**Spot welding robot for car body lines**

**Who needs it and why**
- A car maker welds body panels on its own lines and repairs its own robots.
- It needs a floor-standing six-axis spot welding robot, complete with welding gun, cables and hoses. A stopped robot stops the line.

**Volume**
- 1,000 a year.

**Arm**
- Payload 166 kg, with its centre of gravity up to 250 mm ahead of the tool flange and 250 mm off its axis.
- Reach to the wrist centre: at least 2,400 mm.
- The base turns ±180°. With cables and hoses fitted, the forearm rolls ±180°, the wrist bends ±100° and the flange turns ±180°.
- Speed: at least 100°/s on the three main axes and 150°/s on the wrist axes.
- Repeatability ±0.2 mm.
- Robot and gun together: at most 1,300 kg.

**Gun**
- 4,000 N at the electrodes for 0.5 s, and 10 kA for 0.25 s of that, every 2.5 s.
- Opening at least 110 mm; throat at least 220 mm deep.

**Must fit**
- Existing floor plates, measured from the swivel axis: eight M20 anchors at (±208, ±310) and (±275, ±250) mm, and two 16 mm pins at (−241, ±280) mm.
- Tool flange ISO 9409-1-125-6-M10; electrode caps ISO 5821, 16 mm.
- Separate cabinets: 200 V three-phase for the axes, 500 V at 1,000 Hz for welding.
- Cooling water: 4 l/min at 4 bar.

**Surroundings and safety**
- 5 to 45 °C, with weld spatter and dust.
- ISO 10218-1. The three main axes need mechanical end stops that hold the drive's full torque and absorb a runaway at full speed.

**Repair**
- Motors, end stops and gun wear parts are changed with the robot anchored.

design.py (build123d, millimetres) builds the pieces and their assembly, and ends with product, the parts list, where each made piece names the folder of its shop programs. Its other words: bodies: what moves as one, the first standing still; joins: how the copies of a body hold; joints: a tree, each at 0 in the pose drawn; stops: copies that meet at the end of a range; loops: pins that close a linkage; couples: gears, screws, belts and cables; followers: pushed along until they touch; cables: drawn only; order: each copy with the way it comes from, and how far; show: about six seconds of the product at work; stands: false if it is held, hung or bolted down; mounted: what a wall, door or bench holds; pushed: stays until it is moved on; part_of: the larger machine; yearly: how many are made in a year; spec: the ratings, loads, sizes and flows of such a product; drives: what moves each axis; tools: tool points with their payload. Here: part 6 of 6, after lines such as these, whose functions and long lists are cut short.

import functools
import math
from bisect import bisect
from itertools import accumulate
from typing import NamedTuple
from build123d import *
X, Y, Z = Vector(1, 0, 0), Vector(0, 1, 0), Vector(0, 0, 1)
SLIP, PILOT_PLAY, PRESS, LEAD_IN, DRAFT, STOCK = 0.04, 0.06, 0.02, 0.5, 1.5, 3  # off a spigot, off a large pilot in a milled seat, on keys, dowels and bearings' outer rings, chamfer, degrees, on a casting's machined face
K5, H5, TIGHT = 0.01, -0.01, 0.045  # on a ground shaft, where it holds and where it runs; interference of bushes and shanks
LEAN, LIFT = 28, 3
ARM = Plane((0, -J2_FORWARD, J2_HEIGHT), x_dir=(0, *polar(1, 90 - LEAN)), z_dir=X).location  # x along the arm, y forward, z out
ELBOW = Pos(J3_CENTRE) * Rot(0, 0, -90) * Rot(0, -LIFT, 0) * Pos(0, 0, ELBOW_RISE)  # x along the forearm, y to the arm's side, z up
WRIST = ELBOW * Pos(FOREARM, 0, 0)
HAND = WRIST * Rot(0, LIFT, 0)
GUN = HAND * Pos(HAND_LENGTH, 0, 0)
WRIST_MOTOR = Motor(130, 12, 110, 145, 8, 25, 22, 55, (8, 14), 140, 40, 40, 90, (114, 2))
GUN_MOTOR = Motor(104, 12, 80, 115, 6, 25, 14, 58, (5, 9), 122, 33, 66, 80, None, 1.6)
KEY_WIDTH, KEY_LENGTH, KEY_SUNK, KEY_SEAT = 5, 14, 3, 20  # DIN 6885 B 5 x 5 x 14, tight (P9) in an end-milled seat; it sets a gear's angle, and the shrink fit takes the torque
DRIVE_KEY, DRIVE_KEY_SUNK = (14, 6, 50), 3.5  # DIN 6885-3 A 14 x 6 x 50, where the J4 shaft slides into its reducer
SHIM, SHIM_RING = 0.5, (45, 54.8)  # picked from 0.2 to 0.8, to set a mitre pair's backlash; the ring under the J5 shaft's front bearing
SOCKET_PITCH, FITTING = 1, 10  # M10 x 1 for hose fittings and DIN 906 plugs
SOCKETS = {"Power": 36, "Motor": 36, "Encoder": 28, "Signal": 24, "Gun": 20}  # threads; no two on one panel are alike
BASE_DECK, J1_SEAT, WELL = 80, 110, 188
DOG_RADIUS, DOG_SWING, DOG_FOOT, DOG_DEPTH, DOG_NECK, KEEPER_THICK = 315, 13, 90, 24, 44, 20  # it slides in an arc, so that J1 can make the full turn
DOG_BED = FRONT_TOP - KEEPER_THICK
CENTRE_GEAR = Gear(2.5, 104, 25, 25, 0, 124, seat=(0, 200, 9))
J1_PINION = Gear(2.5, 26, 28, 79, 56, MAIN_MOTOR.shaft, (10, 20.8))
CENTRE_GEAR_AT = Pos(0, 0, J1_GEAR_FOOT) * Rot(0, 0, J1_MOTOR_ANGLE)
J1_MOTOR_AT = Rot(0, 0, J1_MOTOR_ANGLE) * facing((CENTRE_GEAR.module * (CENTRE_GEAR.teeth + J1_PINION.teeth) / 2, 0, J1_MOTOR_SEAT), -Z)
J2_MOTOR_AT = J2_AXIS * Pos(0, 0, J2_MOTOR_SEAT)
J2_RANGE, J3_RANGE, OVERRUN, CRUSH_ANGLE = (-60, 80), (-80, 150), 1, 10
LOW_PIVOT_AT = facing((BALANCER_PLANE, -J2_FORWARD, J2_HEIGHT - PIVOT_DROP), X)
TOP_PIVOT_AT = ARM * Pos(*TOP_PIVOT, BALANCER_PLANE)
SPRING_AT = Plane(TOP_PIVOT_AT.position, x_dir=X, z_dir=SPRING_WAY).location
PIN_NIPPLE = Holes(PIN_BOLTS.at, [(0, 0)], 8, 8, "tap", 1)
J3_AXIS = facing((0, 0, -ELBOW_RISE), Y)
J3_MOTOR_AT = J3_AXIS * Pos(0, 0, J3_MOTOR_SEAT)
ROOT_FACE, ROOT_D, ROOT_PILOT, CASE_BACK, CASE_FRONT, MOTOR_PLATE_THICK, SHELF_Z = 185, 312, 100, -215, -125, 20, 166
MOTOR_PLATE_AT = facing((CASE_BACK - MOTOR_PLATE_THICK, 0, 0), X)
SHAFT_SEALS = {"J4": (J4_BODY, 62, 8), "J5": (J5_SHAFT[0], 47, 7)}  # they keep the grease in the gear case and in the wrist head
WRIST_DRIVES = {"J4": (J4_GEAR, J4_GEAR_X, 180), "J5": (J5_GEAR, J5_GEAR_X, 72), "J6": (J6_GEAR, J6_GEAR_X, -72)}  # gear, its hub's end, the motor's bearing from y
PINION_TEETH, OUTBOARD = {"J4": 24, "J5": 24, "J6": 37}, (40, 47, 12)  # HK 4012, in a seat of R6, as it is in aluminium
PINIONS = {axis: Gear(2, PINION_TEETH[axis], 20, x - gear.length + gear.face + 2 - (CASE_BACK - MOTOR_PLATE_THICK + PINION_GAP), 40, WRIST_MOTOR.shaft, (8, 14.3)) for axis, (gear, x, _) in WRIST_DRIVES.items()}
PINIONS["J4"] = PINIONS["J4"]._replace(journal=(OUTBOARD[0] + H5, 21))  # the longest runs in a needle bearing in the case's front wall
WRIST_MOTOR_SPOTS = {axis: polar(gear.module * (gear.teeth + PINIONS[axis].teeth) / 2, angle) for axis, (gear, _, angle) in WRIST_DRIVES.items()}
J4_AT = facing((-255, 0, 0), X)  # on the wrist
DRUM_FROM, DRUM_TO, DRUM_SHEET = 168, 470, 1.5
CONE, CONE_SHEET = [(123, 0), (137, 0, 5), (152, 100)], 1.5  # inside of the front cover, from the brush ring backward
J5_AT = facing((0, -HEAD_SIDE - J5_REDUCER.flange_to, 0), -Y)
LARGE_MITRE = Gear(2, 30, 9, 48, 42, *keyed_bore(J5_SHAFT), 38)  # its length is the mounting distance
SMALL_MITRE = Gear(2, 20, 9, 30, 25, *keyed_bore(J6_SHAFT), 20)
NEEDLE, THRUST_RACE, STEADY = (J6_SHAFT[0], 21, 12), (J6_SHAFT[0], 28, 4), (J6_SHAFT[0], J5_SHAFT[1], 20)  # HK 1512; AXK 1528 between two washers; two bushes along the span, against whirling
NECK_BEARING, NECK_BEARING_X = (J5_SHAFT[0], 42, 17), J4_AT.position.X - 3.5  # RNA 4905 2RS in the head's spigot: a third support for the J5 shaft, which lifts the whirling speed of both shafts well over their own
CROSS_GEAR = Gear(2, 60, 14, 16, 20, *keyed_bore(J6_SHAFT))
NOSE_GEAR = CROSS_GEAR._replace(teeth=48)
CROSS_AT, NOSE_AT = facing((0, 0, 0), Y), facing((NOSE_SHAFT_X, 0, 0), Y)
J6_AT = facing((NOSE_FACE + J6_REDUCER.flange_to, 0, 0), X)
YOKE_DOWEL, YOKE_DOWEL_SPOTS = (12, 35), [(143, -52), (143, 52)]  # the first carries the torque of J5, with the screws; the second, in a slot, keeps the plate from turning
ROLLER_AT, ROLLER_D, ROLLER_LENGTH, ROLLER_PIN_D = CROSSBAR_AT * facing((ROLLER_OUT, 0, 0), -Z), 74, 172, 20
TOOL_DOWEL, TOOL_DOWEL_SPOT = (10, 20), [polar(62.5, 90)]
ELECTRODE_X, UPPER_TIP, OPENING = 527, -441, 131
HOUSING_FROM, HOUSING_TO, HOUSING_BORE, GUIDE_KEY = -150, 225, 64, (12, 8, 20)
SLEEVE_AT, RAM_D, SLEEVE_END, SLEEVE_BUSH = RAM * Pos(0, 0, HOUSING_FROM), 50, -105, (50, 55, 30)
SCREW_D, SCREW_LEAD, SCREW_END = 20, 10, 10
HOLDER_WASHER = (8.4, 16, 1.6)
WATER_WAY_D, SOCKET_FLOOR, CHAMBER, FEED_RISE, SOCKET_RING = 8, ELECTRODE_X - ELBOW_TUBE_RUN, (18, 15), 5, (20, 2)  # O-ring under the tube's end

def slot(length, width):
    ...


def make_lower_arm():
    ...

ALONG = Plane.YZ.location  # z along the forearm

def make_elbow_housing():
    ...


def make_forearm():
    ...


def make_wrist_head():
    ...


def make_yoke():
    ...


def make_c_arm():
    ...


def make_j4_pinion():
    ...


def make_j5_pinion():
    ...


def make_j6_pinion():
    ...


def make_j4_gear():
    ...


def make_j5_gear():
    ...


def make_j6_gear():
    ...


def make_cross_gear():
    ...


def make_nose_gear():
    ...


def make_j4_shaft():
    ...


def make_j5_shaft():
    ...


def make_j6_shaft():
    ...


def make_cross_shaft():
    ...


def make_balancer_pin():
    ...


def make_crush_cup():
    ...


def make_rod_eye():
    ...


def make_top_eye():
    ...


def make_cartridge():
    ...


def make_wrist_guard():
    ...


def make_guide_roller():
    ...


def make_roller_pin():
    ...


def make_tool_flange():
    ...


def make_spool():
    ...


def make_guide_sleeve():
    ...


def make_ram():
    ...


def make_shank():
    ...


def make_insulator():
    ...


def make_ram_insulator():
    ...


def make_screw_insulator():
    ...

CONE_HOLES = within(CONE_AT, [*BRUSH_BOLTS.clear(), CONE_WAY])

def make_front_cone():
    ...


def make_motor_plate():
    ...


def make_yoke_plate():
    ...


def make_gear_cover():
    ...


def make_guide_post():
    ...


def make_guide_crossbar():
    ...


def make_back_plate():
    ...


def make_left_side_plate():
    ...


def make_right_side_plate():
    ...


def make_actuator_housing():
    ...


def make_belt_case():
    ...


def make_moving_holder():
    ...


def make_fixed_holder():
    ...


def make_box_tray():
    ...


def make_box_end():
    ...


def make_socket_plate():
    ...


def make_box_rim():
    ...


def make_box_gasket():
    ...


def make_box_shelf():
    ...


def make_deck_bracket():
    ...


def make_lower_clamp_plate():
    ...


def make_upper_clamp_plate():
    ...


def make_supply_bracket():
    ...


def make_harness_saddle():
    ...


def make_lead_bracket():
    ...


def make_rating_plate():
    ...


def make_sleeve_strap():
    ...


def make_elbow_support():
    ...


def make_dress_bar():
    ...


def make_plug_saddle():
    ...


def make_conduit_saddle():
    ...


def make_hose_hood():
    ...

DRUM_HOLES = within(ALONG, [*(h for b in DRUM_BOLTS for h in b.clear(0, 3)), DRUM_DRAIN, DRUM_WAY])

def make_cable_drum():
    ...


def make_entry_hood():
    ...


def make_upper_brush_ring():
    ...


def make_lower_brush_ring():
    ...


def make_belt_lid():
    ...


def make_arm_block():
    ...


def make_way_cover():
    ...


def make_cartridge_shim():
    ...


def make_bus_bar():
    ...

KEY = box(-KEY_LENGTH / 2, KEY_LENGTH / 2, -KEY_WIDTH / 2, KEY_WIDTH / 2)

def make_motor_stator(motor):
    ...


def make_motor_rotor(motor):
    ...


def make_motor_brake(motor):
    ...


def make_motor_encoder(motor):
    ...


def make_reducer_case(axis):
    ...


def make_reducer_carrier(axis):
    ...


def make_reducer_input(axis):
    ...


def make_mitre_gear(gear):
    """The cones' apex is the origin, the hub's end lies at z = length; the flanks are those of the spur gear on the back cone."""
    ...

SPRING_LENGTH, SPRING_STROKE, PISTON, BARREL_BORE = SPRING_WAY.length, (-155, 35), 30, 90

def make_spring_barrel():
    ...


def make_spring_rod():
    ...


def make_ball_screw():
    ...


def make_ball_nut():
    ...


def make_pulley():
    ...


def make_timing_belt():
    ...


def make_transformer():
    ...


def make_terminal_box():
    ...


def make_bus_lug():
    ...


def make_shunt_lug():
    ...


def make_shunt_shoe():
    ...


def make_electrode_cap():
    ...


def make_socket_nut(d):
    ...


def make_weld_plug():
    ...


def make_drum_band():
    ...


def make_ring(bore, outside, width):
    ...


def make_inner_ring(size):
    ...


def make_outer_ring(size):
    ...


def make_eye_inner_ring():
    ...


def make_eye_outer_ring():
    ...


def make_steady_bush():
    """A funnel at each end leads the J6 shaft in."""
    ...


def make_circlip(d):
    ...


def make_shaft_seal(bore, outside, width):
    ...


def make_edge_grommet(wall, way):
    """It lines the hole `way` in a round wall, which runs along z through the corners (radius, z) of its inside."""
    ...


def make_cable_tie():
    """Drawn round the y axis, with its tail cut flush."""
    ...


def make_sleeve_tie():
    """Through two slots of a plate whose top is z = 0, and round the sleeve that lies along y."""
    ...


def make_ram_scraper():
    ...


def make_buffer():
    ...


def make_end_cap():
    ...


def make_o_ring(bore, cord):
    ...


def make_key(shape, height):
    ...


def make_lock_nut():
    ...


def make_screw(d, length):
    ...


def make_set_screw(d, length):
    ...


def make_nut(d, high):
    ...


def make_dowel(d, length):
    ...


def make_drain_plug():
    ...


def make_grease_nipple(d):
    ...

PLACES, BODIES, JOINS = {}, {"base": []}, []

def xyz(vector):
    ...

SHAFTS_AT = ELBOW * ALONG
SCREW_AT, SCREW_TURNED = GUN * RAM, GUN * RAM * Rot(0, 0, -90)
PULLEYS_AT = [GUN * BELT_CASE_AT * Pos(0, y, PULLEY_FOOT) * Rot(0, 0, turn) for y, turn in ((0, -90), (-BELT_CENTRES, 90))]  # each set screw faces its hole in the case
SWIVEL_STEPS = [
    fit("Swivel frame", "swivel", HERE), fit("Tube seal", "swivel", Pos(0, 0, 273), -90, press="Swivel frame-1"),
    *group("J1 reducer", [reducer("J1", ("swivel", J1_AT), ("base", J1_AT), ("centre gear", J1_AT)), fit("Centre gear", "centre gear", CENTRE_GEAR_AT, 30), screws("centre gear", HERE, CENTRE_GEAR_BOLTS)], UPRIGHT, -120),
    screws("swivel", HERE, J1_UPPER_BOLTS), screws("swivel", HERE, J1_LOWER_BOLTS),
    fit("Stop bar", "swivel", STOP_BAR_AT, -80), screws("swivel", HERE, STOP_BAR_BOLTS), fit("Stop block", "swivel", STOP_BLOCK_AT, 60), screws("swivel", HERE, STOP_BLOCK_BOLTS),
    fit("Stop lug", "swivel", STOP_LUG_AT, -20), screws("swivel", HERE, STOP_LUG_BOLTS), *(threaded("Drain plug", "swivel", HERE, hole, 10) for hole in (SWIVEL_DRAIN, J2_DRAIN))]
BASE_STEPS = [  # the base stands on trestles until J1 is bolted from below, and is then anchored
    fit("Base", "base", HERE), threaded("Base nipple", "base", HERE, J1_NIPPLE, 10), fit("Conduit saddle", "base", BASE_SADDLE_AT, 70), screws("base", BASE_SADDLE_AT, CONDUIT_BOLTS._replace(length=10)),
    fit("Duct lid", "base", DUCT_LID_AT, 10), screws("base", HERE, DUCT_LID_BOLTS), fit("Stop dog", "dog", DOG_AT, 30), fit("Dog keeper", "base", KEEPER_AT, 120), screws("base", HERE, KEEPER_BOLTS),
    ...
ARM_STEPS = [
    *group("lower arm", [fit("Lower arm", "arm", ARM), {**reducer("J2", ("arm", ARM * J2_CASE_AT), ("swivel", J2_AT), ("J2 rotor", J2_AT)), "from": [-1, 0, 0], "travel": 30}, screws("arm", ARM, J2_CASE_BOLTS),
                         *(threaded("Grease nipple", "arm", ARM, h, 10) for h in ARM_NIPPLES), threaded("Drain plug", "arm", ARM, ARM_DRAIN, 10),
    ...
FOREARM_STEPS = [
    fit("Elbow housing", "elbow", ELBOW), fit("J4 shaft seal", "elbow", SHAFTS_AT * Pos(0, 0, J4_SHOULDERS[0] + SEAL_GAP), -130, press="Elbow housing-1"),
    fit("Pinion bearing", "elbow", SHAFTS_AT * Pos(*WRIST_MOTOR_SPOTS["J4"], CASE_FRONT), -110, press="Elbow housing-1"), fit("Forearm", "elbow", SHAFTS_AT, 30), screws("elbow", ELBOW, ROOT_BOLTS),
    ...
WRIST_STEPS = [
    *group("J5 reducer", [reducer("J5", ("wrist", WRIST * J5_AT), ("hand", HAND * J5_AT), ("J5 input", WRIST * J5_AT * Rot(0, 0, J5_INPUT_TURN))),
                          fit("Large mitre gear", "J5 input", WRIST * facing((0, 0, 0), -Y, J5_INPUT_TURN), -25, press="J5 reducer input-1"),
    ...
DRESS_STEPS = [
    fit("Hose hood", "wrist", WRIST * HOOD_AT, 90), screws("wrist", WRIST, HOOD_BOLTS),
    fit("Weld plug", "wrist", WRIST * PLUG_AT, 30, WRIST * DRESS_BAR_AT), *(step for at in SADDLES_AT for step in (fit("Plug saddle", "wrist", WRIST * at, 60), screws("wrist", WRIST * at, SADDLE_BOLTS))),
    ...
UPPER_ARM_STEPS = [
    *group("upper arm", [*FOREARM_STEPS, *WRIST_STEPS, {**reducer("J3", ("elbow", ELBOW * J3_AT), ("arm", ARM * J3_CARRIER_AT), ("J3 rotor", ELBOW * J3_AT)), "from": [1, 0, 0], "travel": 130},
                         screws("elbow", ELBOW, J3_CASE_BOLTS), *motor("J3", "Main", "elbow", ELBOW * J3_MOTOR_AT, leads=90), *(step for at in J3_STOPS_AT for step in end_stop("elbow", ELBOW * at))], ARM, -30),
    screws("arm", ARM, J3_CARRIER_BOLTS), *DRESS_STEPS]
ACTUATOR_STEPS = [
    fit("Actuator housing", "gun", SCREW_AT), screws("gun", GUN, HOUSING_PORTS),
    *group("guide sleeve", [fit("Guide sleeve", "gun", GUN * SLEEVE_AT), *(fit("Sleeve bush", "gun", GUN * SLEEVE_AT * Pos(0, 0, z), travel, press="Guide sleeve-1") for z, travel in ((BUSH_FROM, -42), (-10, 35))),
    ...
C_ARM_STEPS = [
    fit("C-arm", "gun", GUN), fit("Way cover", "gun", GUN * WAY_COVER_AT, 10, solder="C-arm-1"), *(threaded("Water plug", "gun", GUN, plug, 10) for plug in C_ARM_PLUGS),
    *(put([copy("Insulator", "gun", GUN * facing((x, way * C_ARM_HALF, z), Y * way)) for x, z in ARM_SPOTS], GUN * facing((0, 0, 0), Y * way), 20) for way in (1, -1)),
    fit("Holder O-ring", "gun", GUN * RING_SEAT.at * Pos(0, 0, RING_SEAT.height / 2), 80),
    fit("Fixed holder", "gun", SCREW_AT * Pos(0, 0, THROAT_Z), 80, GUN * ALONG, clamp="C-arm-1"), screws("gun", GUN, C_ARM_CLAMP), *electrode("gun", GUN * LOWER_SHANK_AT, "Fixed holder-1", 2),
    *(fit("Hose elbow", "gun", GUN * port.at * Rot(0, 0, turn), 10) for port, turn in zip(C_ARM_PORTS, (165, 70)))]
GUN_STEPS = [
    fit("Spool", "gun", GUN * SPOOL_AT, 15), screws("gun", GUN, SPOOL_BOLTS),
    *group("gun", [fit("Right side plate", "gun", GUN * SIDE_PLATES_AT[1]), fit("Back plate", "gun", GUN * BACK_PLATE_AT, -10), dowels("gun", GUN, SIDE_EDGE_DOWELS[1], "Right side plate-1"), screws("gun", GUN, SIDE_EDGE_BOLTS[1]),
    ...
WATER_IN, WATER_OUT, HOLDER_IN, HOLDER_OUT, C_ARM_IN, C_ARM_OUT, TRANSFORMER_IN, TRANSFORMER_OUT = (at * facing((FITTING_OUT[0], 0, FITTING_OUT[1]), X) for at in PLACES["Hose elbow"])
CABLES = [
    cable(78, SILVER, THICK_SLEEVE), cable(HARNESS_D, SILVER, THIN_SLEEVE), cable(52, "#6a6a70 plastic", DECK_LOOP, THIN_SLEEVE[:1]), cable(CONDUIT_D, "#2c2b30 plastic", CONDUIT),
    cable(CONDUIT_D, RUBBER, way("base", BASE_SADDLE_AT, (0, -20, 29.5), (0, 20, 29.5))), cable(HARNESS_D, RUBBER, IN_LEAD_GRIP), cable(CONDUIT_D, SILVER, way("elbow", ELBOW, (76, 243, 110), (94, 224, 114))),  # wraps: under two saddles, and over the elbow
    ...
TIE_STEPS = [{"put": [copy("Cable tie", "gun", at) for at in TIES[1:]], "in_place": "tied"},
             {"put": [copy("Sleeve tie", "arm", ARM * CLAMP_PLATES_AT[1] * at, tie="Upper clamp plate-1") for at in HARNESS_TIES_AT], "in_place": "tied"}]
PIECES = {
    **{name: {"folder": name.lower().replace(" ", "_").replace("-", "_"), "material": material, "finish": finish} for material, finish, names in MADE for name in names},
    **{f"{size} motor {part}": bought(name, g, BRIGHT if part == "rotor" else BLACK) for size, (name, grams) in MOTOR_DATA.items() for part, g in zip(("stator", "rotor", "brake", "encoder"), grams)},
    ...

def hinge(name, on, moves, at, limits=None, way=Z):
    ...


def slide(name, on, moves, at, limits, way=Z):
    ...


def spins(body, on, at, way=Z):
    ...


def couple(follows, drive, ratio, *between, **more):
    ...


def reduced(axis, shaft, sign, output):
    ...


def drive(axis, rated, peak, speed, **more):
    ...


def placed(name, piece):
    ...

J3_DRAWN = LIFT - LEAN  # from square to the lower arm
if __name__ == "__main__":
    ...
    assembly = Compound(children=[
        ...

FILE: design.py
        *placed("Socket nut M24", make_socket_nut(SOCKETS["Signal"])),  # Socket nut M24
        *placed("Box tray", make_box_tray()),  # Box tray
        *placed("Box end", make_box_end()),  # Box end
        *placed("Socket plate", make_socket_plate()),  # Socket plate
        *placed("Box rim", make_box_rim()),  # Box rim
        *placed("Box gasket", make_box_gasket()),  # Box gasket
        *placed("Earth nut", make_nut(8, 6.8)),  # Earth nut
        *placed("Deck bracket", make_deck_bracket()),  # Deck bracket
        *placed("Supply bracket", make_supply_bracket()),  # Supply bracket
        *placed("Harness saddle", make_harness_saddle()),  # Harness saddle
        *placed("Base nipple", make_grease_nipple(FITTING)),  # Base nipple
        *placed("Lower arm", make_lower_arm()),  # Lower arm
        *placed("Crush cup", make_crush_cup()),  # Crush cup
        *placed("Buffer", make_buffer()),  # Buffer
        *placed("Rating plate", make_rating_plate()),  # Rating plate
        *placed("J2 reducer case", make_reducer_case("J2")),  # J2 reducer case
        *placed("J2 reducer carrier", make_reducer_carrier("J2")),  # J2 reducer carrier
        *placed("J2 reducer input", make_reducer_input("J2")),  # J2 reducer input
        *placed("Gas spring barrel", make_spring_barrel()),  # Gas spring barrel
        *placed("Gas spring rod", make_spring_rod()),  # Gas spring rod
        *placed("Top eye", make_top_eye()),  # Top eye
        *placed("Eye bearing inner ring", make_eye_inner_ring()),  # Eye bearing inner ring
        *placed("Eye bearing outer ring", make_eye_outer_ring()),  # Eye bearing outer ring
        *placed("Rod eye", make_rod_eye()),  # Rod eye
        *placed("Balancer pin", make_balancer_pin()),  # Balancer pin
        *placed("Pin nipple", make_grease_nipple(PIN_NIPPLE.d)),  # Pin nipple
        *placed("Lower clamp plate", make_lower_clamp_plate()),  # Lower clamp plate
        *placed("Sleeve strap", make_sleeve_strap()),  # Sleeve strap
        *placed("Upper clamp plate", make_upper_clamp_plate()),  # Upper clamp plate
        *placed("Elbow housing", make_elbow_housing()),  # Elbow housing
        *placed("J4 shaft seal", make_shaft_seal(*SHAFT_SEALS["J4"])),  # J4 shaft seal
        *placed("Pinion bearing", make_ring(OUTBOARD[0] + SLIP, *OUTBOARD[1:])),  # Pinion bearing
        *placed("Forearm", make_forearm()),  # Forearm
        *placed("Front cone", make_front_cone()),  # Front cone
        *placed("Upper brush ring", make_upper_brush_ring()),  # Upper brush ring
        *placed("Lower brush ring", make_lower_brush_ring()),  # Lower brush ring
        *placed("Cable drum", make_cable_drum()),  # Cable drum
        *placed("Entry hood", make_entry_hood()),  # Entry hood
        *placed("Drum grommet", make_edge_grommet([(ROOT_D / 2, DRUM_FROM), (ROOT_D / 2, DRUM_TO)], DRUM_HOLES[-1])),  # Drum grommet
        *placed("Cone grommet", make_edge_grommet([corner[:2] for corner in CONE[1:]], CONE_HOLES[-1])),  # Cone grommet
        *placed("Drum band", make_drum_band()),  # Drum band
        *placed("J4 shaft", make_j4_shaft()),  # J4 shaft
        *placed("Key", make_key(KEY, KEY_WIDTH)),  # Key
        *placed("Drive key", make_key(slot(DRIVE_KEY[2], DRIVE_KEY[0]), DRIVE_KEY[1])),  # Drive key
        *placed("Bearing 6909 inner ring", make_inner_ring("6909")),  # Bearing 6909 inner ring
        *placed("Bearing 6909 outer ring", make_outer_ring("6909")),  # Bearing 6909 outer ring
        *placed("J4 gear", make_j4_gear()),  # J4 gear
        *placed("J4 reducer case", make_reducer_case("J4")),  # J4 reducer case
        *placed("J4 reducer carrier", make_reducer_carrier("J4")),  # J4 reducer carrier
        *placed("J4 reducer input", make_reducer_input("J4")),  # J4 reducer input
        *placed("Wrist head", make_wrist_head()),  # Wrist head
        *placed("J5 shaft seal", make_shaft_seal(*SHAFT_SEALS["J5"])),  # J5 shaft seal
        *placed("Shim ring", make_ring(*SHIM_RING, SHIM)),  # Shim ring
        *placed("J5 shaft", make_j5_shaft()),  # J5 shaft
        *placed("Steady bush", make_steady_bush()),  # Steady bush
        *placed("Circlip 30", make_circlip(30)),  # Circlip 30
        *placed("Circlip 15", make_circlip(15)),  # Circlip 15
        *placed("Needle bearing", make_ring(NEEDLE[0] + SLIP, *NEEDLE[1:])),  # Needle bearing
        *placed("Bearing 6006 inner ring", make_inner_ring("6006")),  # Bearing 6006 inner ring
        *placed("Bearing 6006 outer ring", make_outer_ring("6006")),  # Bearing 6006 outer ring
        *placed("Bearing NU1006 inner ring", make_inner_ring("NU1006")),  # Bearing NU1006 inner ring
        *placed("Bearing NU1006 outer ring", make_outer_ring("NU1006")),  # Bearing NU1006 outer ring
        *placed("Neck bearing", make_ring(NECK_BEARING[0] + SLIP, *NECK_BEARING[1:])),  # Neck bearing
        *placed("Large mitre gear", make_mitre_gear(LARGE_MITRE)),  # Large mitre gear
        *placed("J5 gear", make_j5_gear()),  # J5 gear
        *placed("J6 shaft", make_j6_shaft()),  # J6 shaft
        *placed("Thrust race", make_ring(THRUST_RACE[0] + 0.1, *THRUST_RACE[1:])),  # Thrust race
        *placed("Small mitre gear", make_mitre_gear(SMALL_MITRE)),  # Small mitre gear
        *placed("Bearing 6202 inner ring", make_inner_ring("6202")),  # Bearing 6202 inner ring
        *placed("Bearing 6202 outer ring", make_outer_ring("6202")),  # Bearing 6202 outer ring
        *placed("J6 gear", make_j6_gear()),  # J6 gear
        *placed("End cap", make_end_cap()),  # End cap
        *placed("Motor plate", make_motor_plate()),  # Motor plate
        *placed("Wrist motor stator", make_motor_stator(WRIST_MOTOR)),  # Wrist motor stator
        *placed("Wrist motor brake", make_motor_brake(WRIST_MOTOR)),  # Wrist motor brake
        *placed("Wrist motor encoder", make_motor_encoder(WRIST_MOTOR)),  # Wrist motor encoder
        *placed("Wrist motor rotor", make_motor_rotor(WRIST_MOTOR)),  # Wrist motor rotor
        *placed("Wrist motor O-ring", make_o_ring(*WRIST_MOTOR.seal)),  # Wrist motor O-ring
        *placed("J4 pinion", make_j4_pinion()),  # J4 pinion
        *placed("J5 pinion", make_j5_pinion()),  # J5 pinion
        *placed("J6 pinion", make_j6_pinion()),  # J6 pinion
        *placed("J5 reducer case", make_reducer_case("J5")),  # J5 reducer case
        *placed("J5 reducer carrier", make_reducer_carrier("J5")),  # J5 reducer carrier
        *placed("J5 reducer input", make_reducer_input("J5")),  # J5 reducer input
        *placed("Cartridge", make_cartridge()),  # Cartridge
        *placed("Cross shaft", make_cross_shaft()),  # Cross shaft
        *placed("Cartridge shim", make_cartridge_shim()),  # Cartridge shim
        *placed("Yoke", make_yoke()),  # Yoke
        *placed("Yoke plate", make_yoke_plate()),  # Yoke plate
        *placed("Yoke dowel", make_dowel(*YOKE_DOWEL)),  # Yoke dowel
        *placed("Bearing 6816 inner ring", make_inner_ring("6816")),  # Bearing 6816 inner ring
        *placed("Bearing 6816 outer ring", make_outer_ring("6816")),  # Bearing 6816 outer ring
        *placed("Cross gear", make_cross_gear()),  # Cross gear
        *placed("Nose gear", make_nose_gear()),  # Nose gear
        *placed("J6 reducer case", make_reducer_case("J6")),  # J6 reducer case
        *placed("J6 reducer carrier", make_reducer_carrier("J6")),  # J6 reducer carrier
        *placed("J6 reducer input", make_reducer_input("J6")),  # J6 reducer input
        *placed("Tool flange", make_tool_flange()),  # Tool flange
        *placed("Dowel", make_dowel(*TOOL_DOWEL)),  # Dowel
        *placed("Dowel 8x30", make_dowel(8, 30)),  # Dowel 8x30
        *placed("Dowel 8x35", make_dowel(8, 35)),  # Dowel 8x35
        *placed("Dowel 10x35", make_dowel(10, 35)),  # Dowel 10x35
        *placed("Gear cover", make_gear_cover()),  # Gear cover
        *placed("Dress bar", make_dress_bar()),  # Dress bar
        *placed("Hose hood", make_hose_hood()),  # Hose hood
        *placed("Weld plug", make_weld_plug()),  # Weld plug
        *placed("Plug saddle", make_plug_saddle()),  # Plug saddle
        *placed("Conduit saddle", make_conduit_saddle()),  # Conduit saddle
        *placed("Wrist guard", make_wrist_guard()),  # Wrist guard
        *placed("Guide post", make_guide_post()),  # Guide post
        *placed("Guide crossbar", make_guide_crossbar()),  # Guide crossbar
        *placed("Guide roller", make_guide_roller()),  # Guide roller
        *placed("Roller pin", make_roller_pin()),  # Roller pin
        *placed("Box shelf", make_box_shelf()),  # Box shelf
        *placed("Lead bracket", make_lead_bracket()),  # Lead bracket
        *placed("Elbow support", make_elbow_support()),  # Elbow support
        *placed("J3 reducer case", make_reducer_case("J3")),  # J3 reducer case
        *placed("J3 reducer carrier", make_reducer_carrier("J3")),  # J3 reducer carrier
        *placed("J3 reducer input", make_reducer_input("J3")),  # J3 reducer input
        *placed("Actuator housing", make_actuator_housing()),  # Actuator housing
        *placed("Guide sleeve", make_guide_sleeve()),  # Guide sleeve
        *placed("Sleeve bush", make_ring(SLEEVE_BUSH[0] + SLIP, SLEEVE_BUSH[1] + TIGHT, SLEEVE_BUSH[2])),  # Sleeve bush
        *placed("Ram scraper", make_ram_scraper()),  # Ram scraper
        *placed("Ram", make_ram()),  # Ram
        *placed("Guide key", make_key(slot(GUIDE_KEY[2], GUIDE_KEY[0]), GUIDE_KEY[1])),  # Guide key
        *placed("Ball nut", make_ball_nut()),  # Ball nut
        *placed("Ball screw", make_ball_screw()),  # Ball screw
        *placed("Belt case", make_belt_case()),  # Belt case
        *placed("Bearing 7202 inner ring", make_inner_ring("7202")),  # Bearing 7202 inner ring
        *placed("Bearing 7202 outer ring", make_outer_ring("7202")),  # Bearing 7202 outer ring
        *placed("Lock nut", make_lock_nut()),  # Lock nut
        *placed("Gun motor stator", make_motor_stator(GUN_MOTOR)),  # Gun motor stator
        *placed("Gun motor brake", make_motor_brake(GUN_MOTOR)),  # Gun motor brake
        *placed("Gun motor encoder", make_motor_encoder(GUN_MOTOR)),  # Gun motor encoder
        *placed("Gun motor rotor", make_motor_rotor(GUN_MOTOR)),  # Gun motor rotor
        *placed("Washer", make_ring(6.4, 12, GUN_MOTOR.washer)),  # Washer
        *placed("Pulley", make_pulley()),  # Pulley
        *placed("Timing belt", make_timing_belt()),  # Timing belt
        *placed("Belt lid", make_belt_lid()),  # Belt lid
        *placed("Moving holder", make_moving_holder()),  # Moving holder
        *placed("Ram insulator", make_ram_insulator()),  # Ram insulator
        *placed("Screw insulator", make_screw_insulator()),  # Screw insulator
        *placed("Holder washer", make_ring(*HOLDER_WASHER)),  # Holder washer
        *placed("Shank", make_shank()),  # Shank
        *placed("Electrode cap", make_electrode_cap()),  # Electrode cap
        *placed("Set screw M6x8", make_set_screw(6, 8)),  # Set screw M6x8
        *placed("Shunt shoe", make_shunt_shoe()),  # Shunt shoe
        *placed("C-arm", make_c_arm()),  # C-arm
        *placed("Way cover", make_way_cover()),  # Way cover
        *placed("Water plug", make_drain_plug()),  # Water plug
        *placed("Insulator", make_insulator()),  # Insulator
        *placed("Holder O-ring", make_o_ring(*SOCKET_RING)),  # Holder O-ring
        *placed("Fixed holder", make_fixed_holder()),  # Fixed holder
        *placed("Spool", make_spool()),  # Spool
        *placed("Right side plate", make_right_side_plate()),  # Right side plate
        *placed("Back plate", make_back_plate()),  # Back plate
        *placed("Transformer", make_transformer()),  # Transformer
        *placed("Terminal box", make_terminal_box()),  # Terminal box
        *placed("Bus lug", make_bus_lug()),  # Bus lug
        *placed("Shunt lug", make_shunt_lug()),  # Shunt lug
        *placed("Arm block", make_arm_block()),  # Arm block
        *placed("Bus bar", make_bus_bar()),  # Bus bar
        *placed("Left side plate", make_left_side_plate()),  # Left side plate
        *placed("Nut", make_nut(10, 8.4)),  # Nut
        *placed("Cable tie", make_cable_tie()),  # Cable tie
        *placed("Sleeve tie", make_sleeve_tie()),  # Sleeve tie
        *placed("Screw M3x6", make_screw(3, 6)),  # Screw M3x6
        *placed("Screw M4x6", make_screw(4, 6)),  # Screw M4x6
        *placed("Screw M4x10", make_screw(4, 10)),  # Screw M4x10
        *placed("Screw M4x12", make_screw(4, 12)),  # Screw M4x12
        *placed("Screw M5x8", make_screw(5, 8)),  # Screw M5x8
        *placed("Screw M5x10", make_screw(5, 10)),  # Screw M5x10
        *placed("Screw M5x12", make_screw(5, 12)),  # Screw M5x12
        *placed("Screw M5x16", make_screw(5, 16)),  # Screw M5x16
        *placed("Screw M5x20", make_screw(5, 20)),  # Screw M5x20
        *placed("Screw M5x30", make_screw(5, 30)),  # Screw M5x30
        *placed("Screw M6x12", make_screw(6, 12)),  # Screw M6x12
        *placed("Screw M6x16", make_screw(6, 16)),  # Screw M6x16
        *placed("Screw M6x20", make_screw(6, 20)),  # Screw M6x20
        *placed("Screw M6x25", make_screw(6, 25)),  # Screw M6x25
        *placed("Screw M6x30", make_screw(6, 30)),  # Screw M6x30
        *placed("Screw M6x40", make_screw(6, 40)),  # Screw M6x40
        *placed("Screw M6x60", make_screw(6, 60)),  # Screw M6x60
        *placed("Screw M8x12", make_screw(8, 12)),  # Screw M8x12
        *placed("Screw M8x16", make_screw(8, 16)),  # Screw M8x16
        *placed("Screw M8x20", make_screw(8, 20)),  # Screw M8x20
        *placed("Screw M8x25", make_screw(8, 25)),  # Screw M8x25
        *placed("Screw M8x30", make_screw(8, 30)),  # Screw M8x30
        *placed("Screw M8x35", make_screw(8, 35)),  # Screw M8x35
        *placed("Screw M8x40", make_screw(8, 40)),  # Screw M8x40
        *placed("Screw M8x70", make_screw(8, 70)),  # Screw M8x70
        *placed("Screw M10x20", make_screw(10, 20)),  # Screw M10x20
        *placed("Screw M10x25", make_screw(10, 25)),  # Screw M10x25
        *placed("Screw M10x30", make_screw(10, 30)),  # Screw M10x30
        *placed("Screw M10x35", make_screw(10, 35)),  # Screw M10x35
        *placed("Screw M10x40", make_screw(10, 40)),  # Screw M10x40
        *placed("Screw M10x80", make_screw(10, 80)),  # Screw M10x80
        *placed("Screw M10x130", make_screw(10, 130)),  # Screw M10x130
        *placed("Screw M12x35", make_screw(12, 35)),  # Screw M12x35
        *placed("Screw M12x30", make_screw(12, 30)),  # Screw M12x30
        *placed("Screw M12x40", make_screw(12, 40)),  # Screw M12x40
        *placed("Screw M12x45", make_screw(12, 45)),  # Screw M12x45
        *placed("Screw M12x50", make_screw(12, 50)),  # Screw M12x50
        *placed("Screw M16x45", make_screw(16, 45)),  # Screw M16x45
        *placed("Screw M16x50", make_screw(16, 50)),  # Screw M16x50
        *placed("Screw M16x60", make_screw(16, 60)),  # Screw M16x60
        *placed("Screw M16x120", make_screw(16, 120)),  # Screw M16x120
    ])

product = {
    "name": "Six-axis spot welding robot, 166 kg, with servo C-gun", "yearly": 1000, "pieces": PIECES, "bodies": BODIES, "joins": JOINS,
    "joints": [
        hinge("J1", "base", "swivel", Pos(0, 0, J1_SEAT), [-180, 180]), hinge("stop dog", "base", "dog", Pos(0, 0, DOG_BED - DOG_DEPTH / 2), [0, 2 * DOG_SWING]),
        spins("centre gear", "swivel", CENTRE_GEAR_AT), spins("J1 rotor", "swivel", J1_MOTOR_AT, -Z),
        hinge("J2", "swivel", "arm", ARM, [LEAN + end for end in J2_RANGE]), spins("J2 rotor", "swivel", J2_MOTOR_AT),
        hinge("balancer swing", "arm", "barrel", TOP_PIVOT_AT, [-32, 32]), slide("balancer stroke", "barrel", "rod", SPRING_AT, list(SPRING_STROKE)),
        hinge("J3", "arm", "elbow", ELBOW * J3_AXIS, [end - J3_DRAWN for end in J3_RANGE], -Z), spins("J3 rotor", "elbow", ELBOW * J3_MOTOR_AT, -Z),
        hinge("J4", "elbow", "wrist", WRIST * J4_AT, [-210, 210]), spins("J4 shaft", "elbow", SHAFTS_AT),
        hinge("J5", "wrist", "hand", WRIST * CROSS_AT, [-120 - LIFT, 120 - LIFT]), spins("J5 input", "wrist", WRIST * J5_AT), spins("J5 shaft", "elbow", WRIST * ALONG, -Z),
        hinge("J6", "hand", "gun", HAND * J6_AT, [-205, 205]), spins("J6 input", "hand", HAND * J6_AT), spins("nose shaft", "hand", HAND * NOSE_AT), spins("cross shaft", "hand", HAND * CROSS_AT), spins("J6 shaft", "elbow", WRIST * ALONG, -Z),
        *(spins(f"{axis} rotor", "elbow", ELBOW * MOTOR_PLATE_AT * Pos(*spot), Z if axis == "J4" else -Z) for axis, spot in WRIST_MOTOR_SPOTS.items()),
        spins("roller", "hand", HAND * ROLLER_AT),
        slide("gun", "gun", "ram", SCREW_AT, [-2, OPENING], -Z), spins("gun screw", "gun", PULLEYS_AT[0]), spins("gun rotor", "gun", PULLEYS_AT[1])],
    "loops": [{"between": ["rod", "swivel"], "at": xyz(LOW_PIVOT_AT.position), "axis": [1, 0, 0]}],
    "stops": [{"joint": "gun", "at": OPENING, "between": ["Electrode cap-1", "Electrode cap-2"]}, {"joint": "gun", "at": -2, "between": ["Ram insulator-1", "Guide sleeve-1"]},
              *({"joint": "stop dog", "at": end, "between": ["Stop dog-1", "Base-1"]} for end in (0, 2 * DOG_SWING))],
    "followers": [{"joint": "stop dog", "between": ["Stop dog-1", "Stop lug-1"], "pushed": True}],

    "couples": [
        reduced("J1", "centre gear", 1, "carrier"), couple("J1 rotor", "centre gear", -CENTRE_GEAR.teeth / J1_PINION.teeth, "J1 pinion-1", "Centre gear-1"),
        reduced("J2", "J2 rotor", -1, "case"), reduced("J3", "J3 rotor", -1, "carrier"), reduced("J4", "J4 shaft", 1, "carrier"), reduced("J5", "J5 input", -1, "carrier"), reduced("J6", "J6 input", 1, "carrier"),
        # The wrist is a differential: the J5 shaft also turns with J4, and the J6 shaft with J4 and J5. A couple names one driver
        couple("J5 shaft", "J5 input", -1, "Large mitre gear-1", "Large mitre gear-2"),
        couple("nose shaft", "J6 input", -1, "Small mitre gear-3", "Small mitre gear-4"), couple("cross shaft", "nose shaft", -NOSE_GEAR.teeth / CROSS_GEAR.teeth, "Cross gear-1", "Nose gear-1"),
        couple("J6 shaft", "cross shaft", -1, "Small mitre gear-1", "Small mitre gear-2"),
        *(couple(f"{axis} rotor", f"{axis} shaft", -gear.teeth / PINIONS[axis].teeth, f"{axis} pinion-1", f"{axis} gear-1") for axis, (gear, _, _) in WRIST_DRIVES.items()),
        couple("gun screw", "gun", 360 / SCREW_LEAD, "Ball screw-1", "Ball nut-1", unit=True), {"follows": "gun rotor", "drive": "gun screw", "between": ["Pulley-2", "Pulley-1"], "belt": "Timing belt-1"}],
    "drives": [drive("J1", 3900, 7800, 125), drive("J2", 4980, 12000, 115), drive("J3", 4800, 9000, 121), drive("J4", 980, 2400, 180), drive("J5", 980, 2400, 173, **{"with": "J4"}), drive("J6", 610, 1200, 260, **{"with": "J5"}), drive("gun", 2100, 4500, 250)],
    "tools": [{"on": "Tool flange-1", "at": xyz(GUN.position), "payload_kg": 166}],
    "cables": CABLES,
    "order": [*BASE_STEPS, *ARM_STEPS, *UPPER_ARM_STEPS, *GUN_STEPS, *TIE_STEPS],
    "show": [{"move": {"J1": 40, "J2": 45, "J3": 35, "J4": 30, "J5": 25, "J6": -35}, "seconds": 1.4}, {"move": {"gun": OPENING}, "seconds": 0.6}, {"move": {"gun": 40}, "seconds": 0.4},
             {"move": {"J1": -25, "J2": 70, "J3": 70, "J4": -45, "J5": -20, "J6": 90}, "seconds": 1.4}, {"move": {"gun": OPENING}, "seconds": 0.4}, {"move": {"gun": 0}, "seconds": 0.6},
             {"move": {"J1": 0, "J2": 0, "J3": 0, "J4": 0, "J5": 0, "J6": 0}, "seconds": 1.4}],
    "stands": False, "mounted": ["Base-1"], "part_of": "car body welding line",
    "spec": {"grams": 1145000,
             "flows": [{"of": "water", "bar": 4, "in": xyz((inlet * Pos(0, 0, -15)).position), "out": xyz((outlet * Pos(0, 0, -15)).position), "bore": 4} for inlet, outlet in ((C_ARM_IN, C_ARM_OUT), (HOLDER_IN, HOLDER_OUT))]},
}
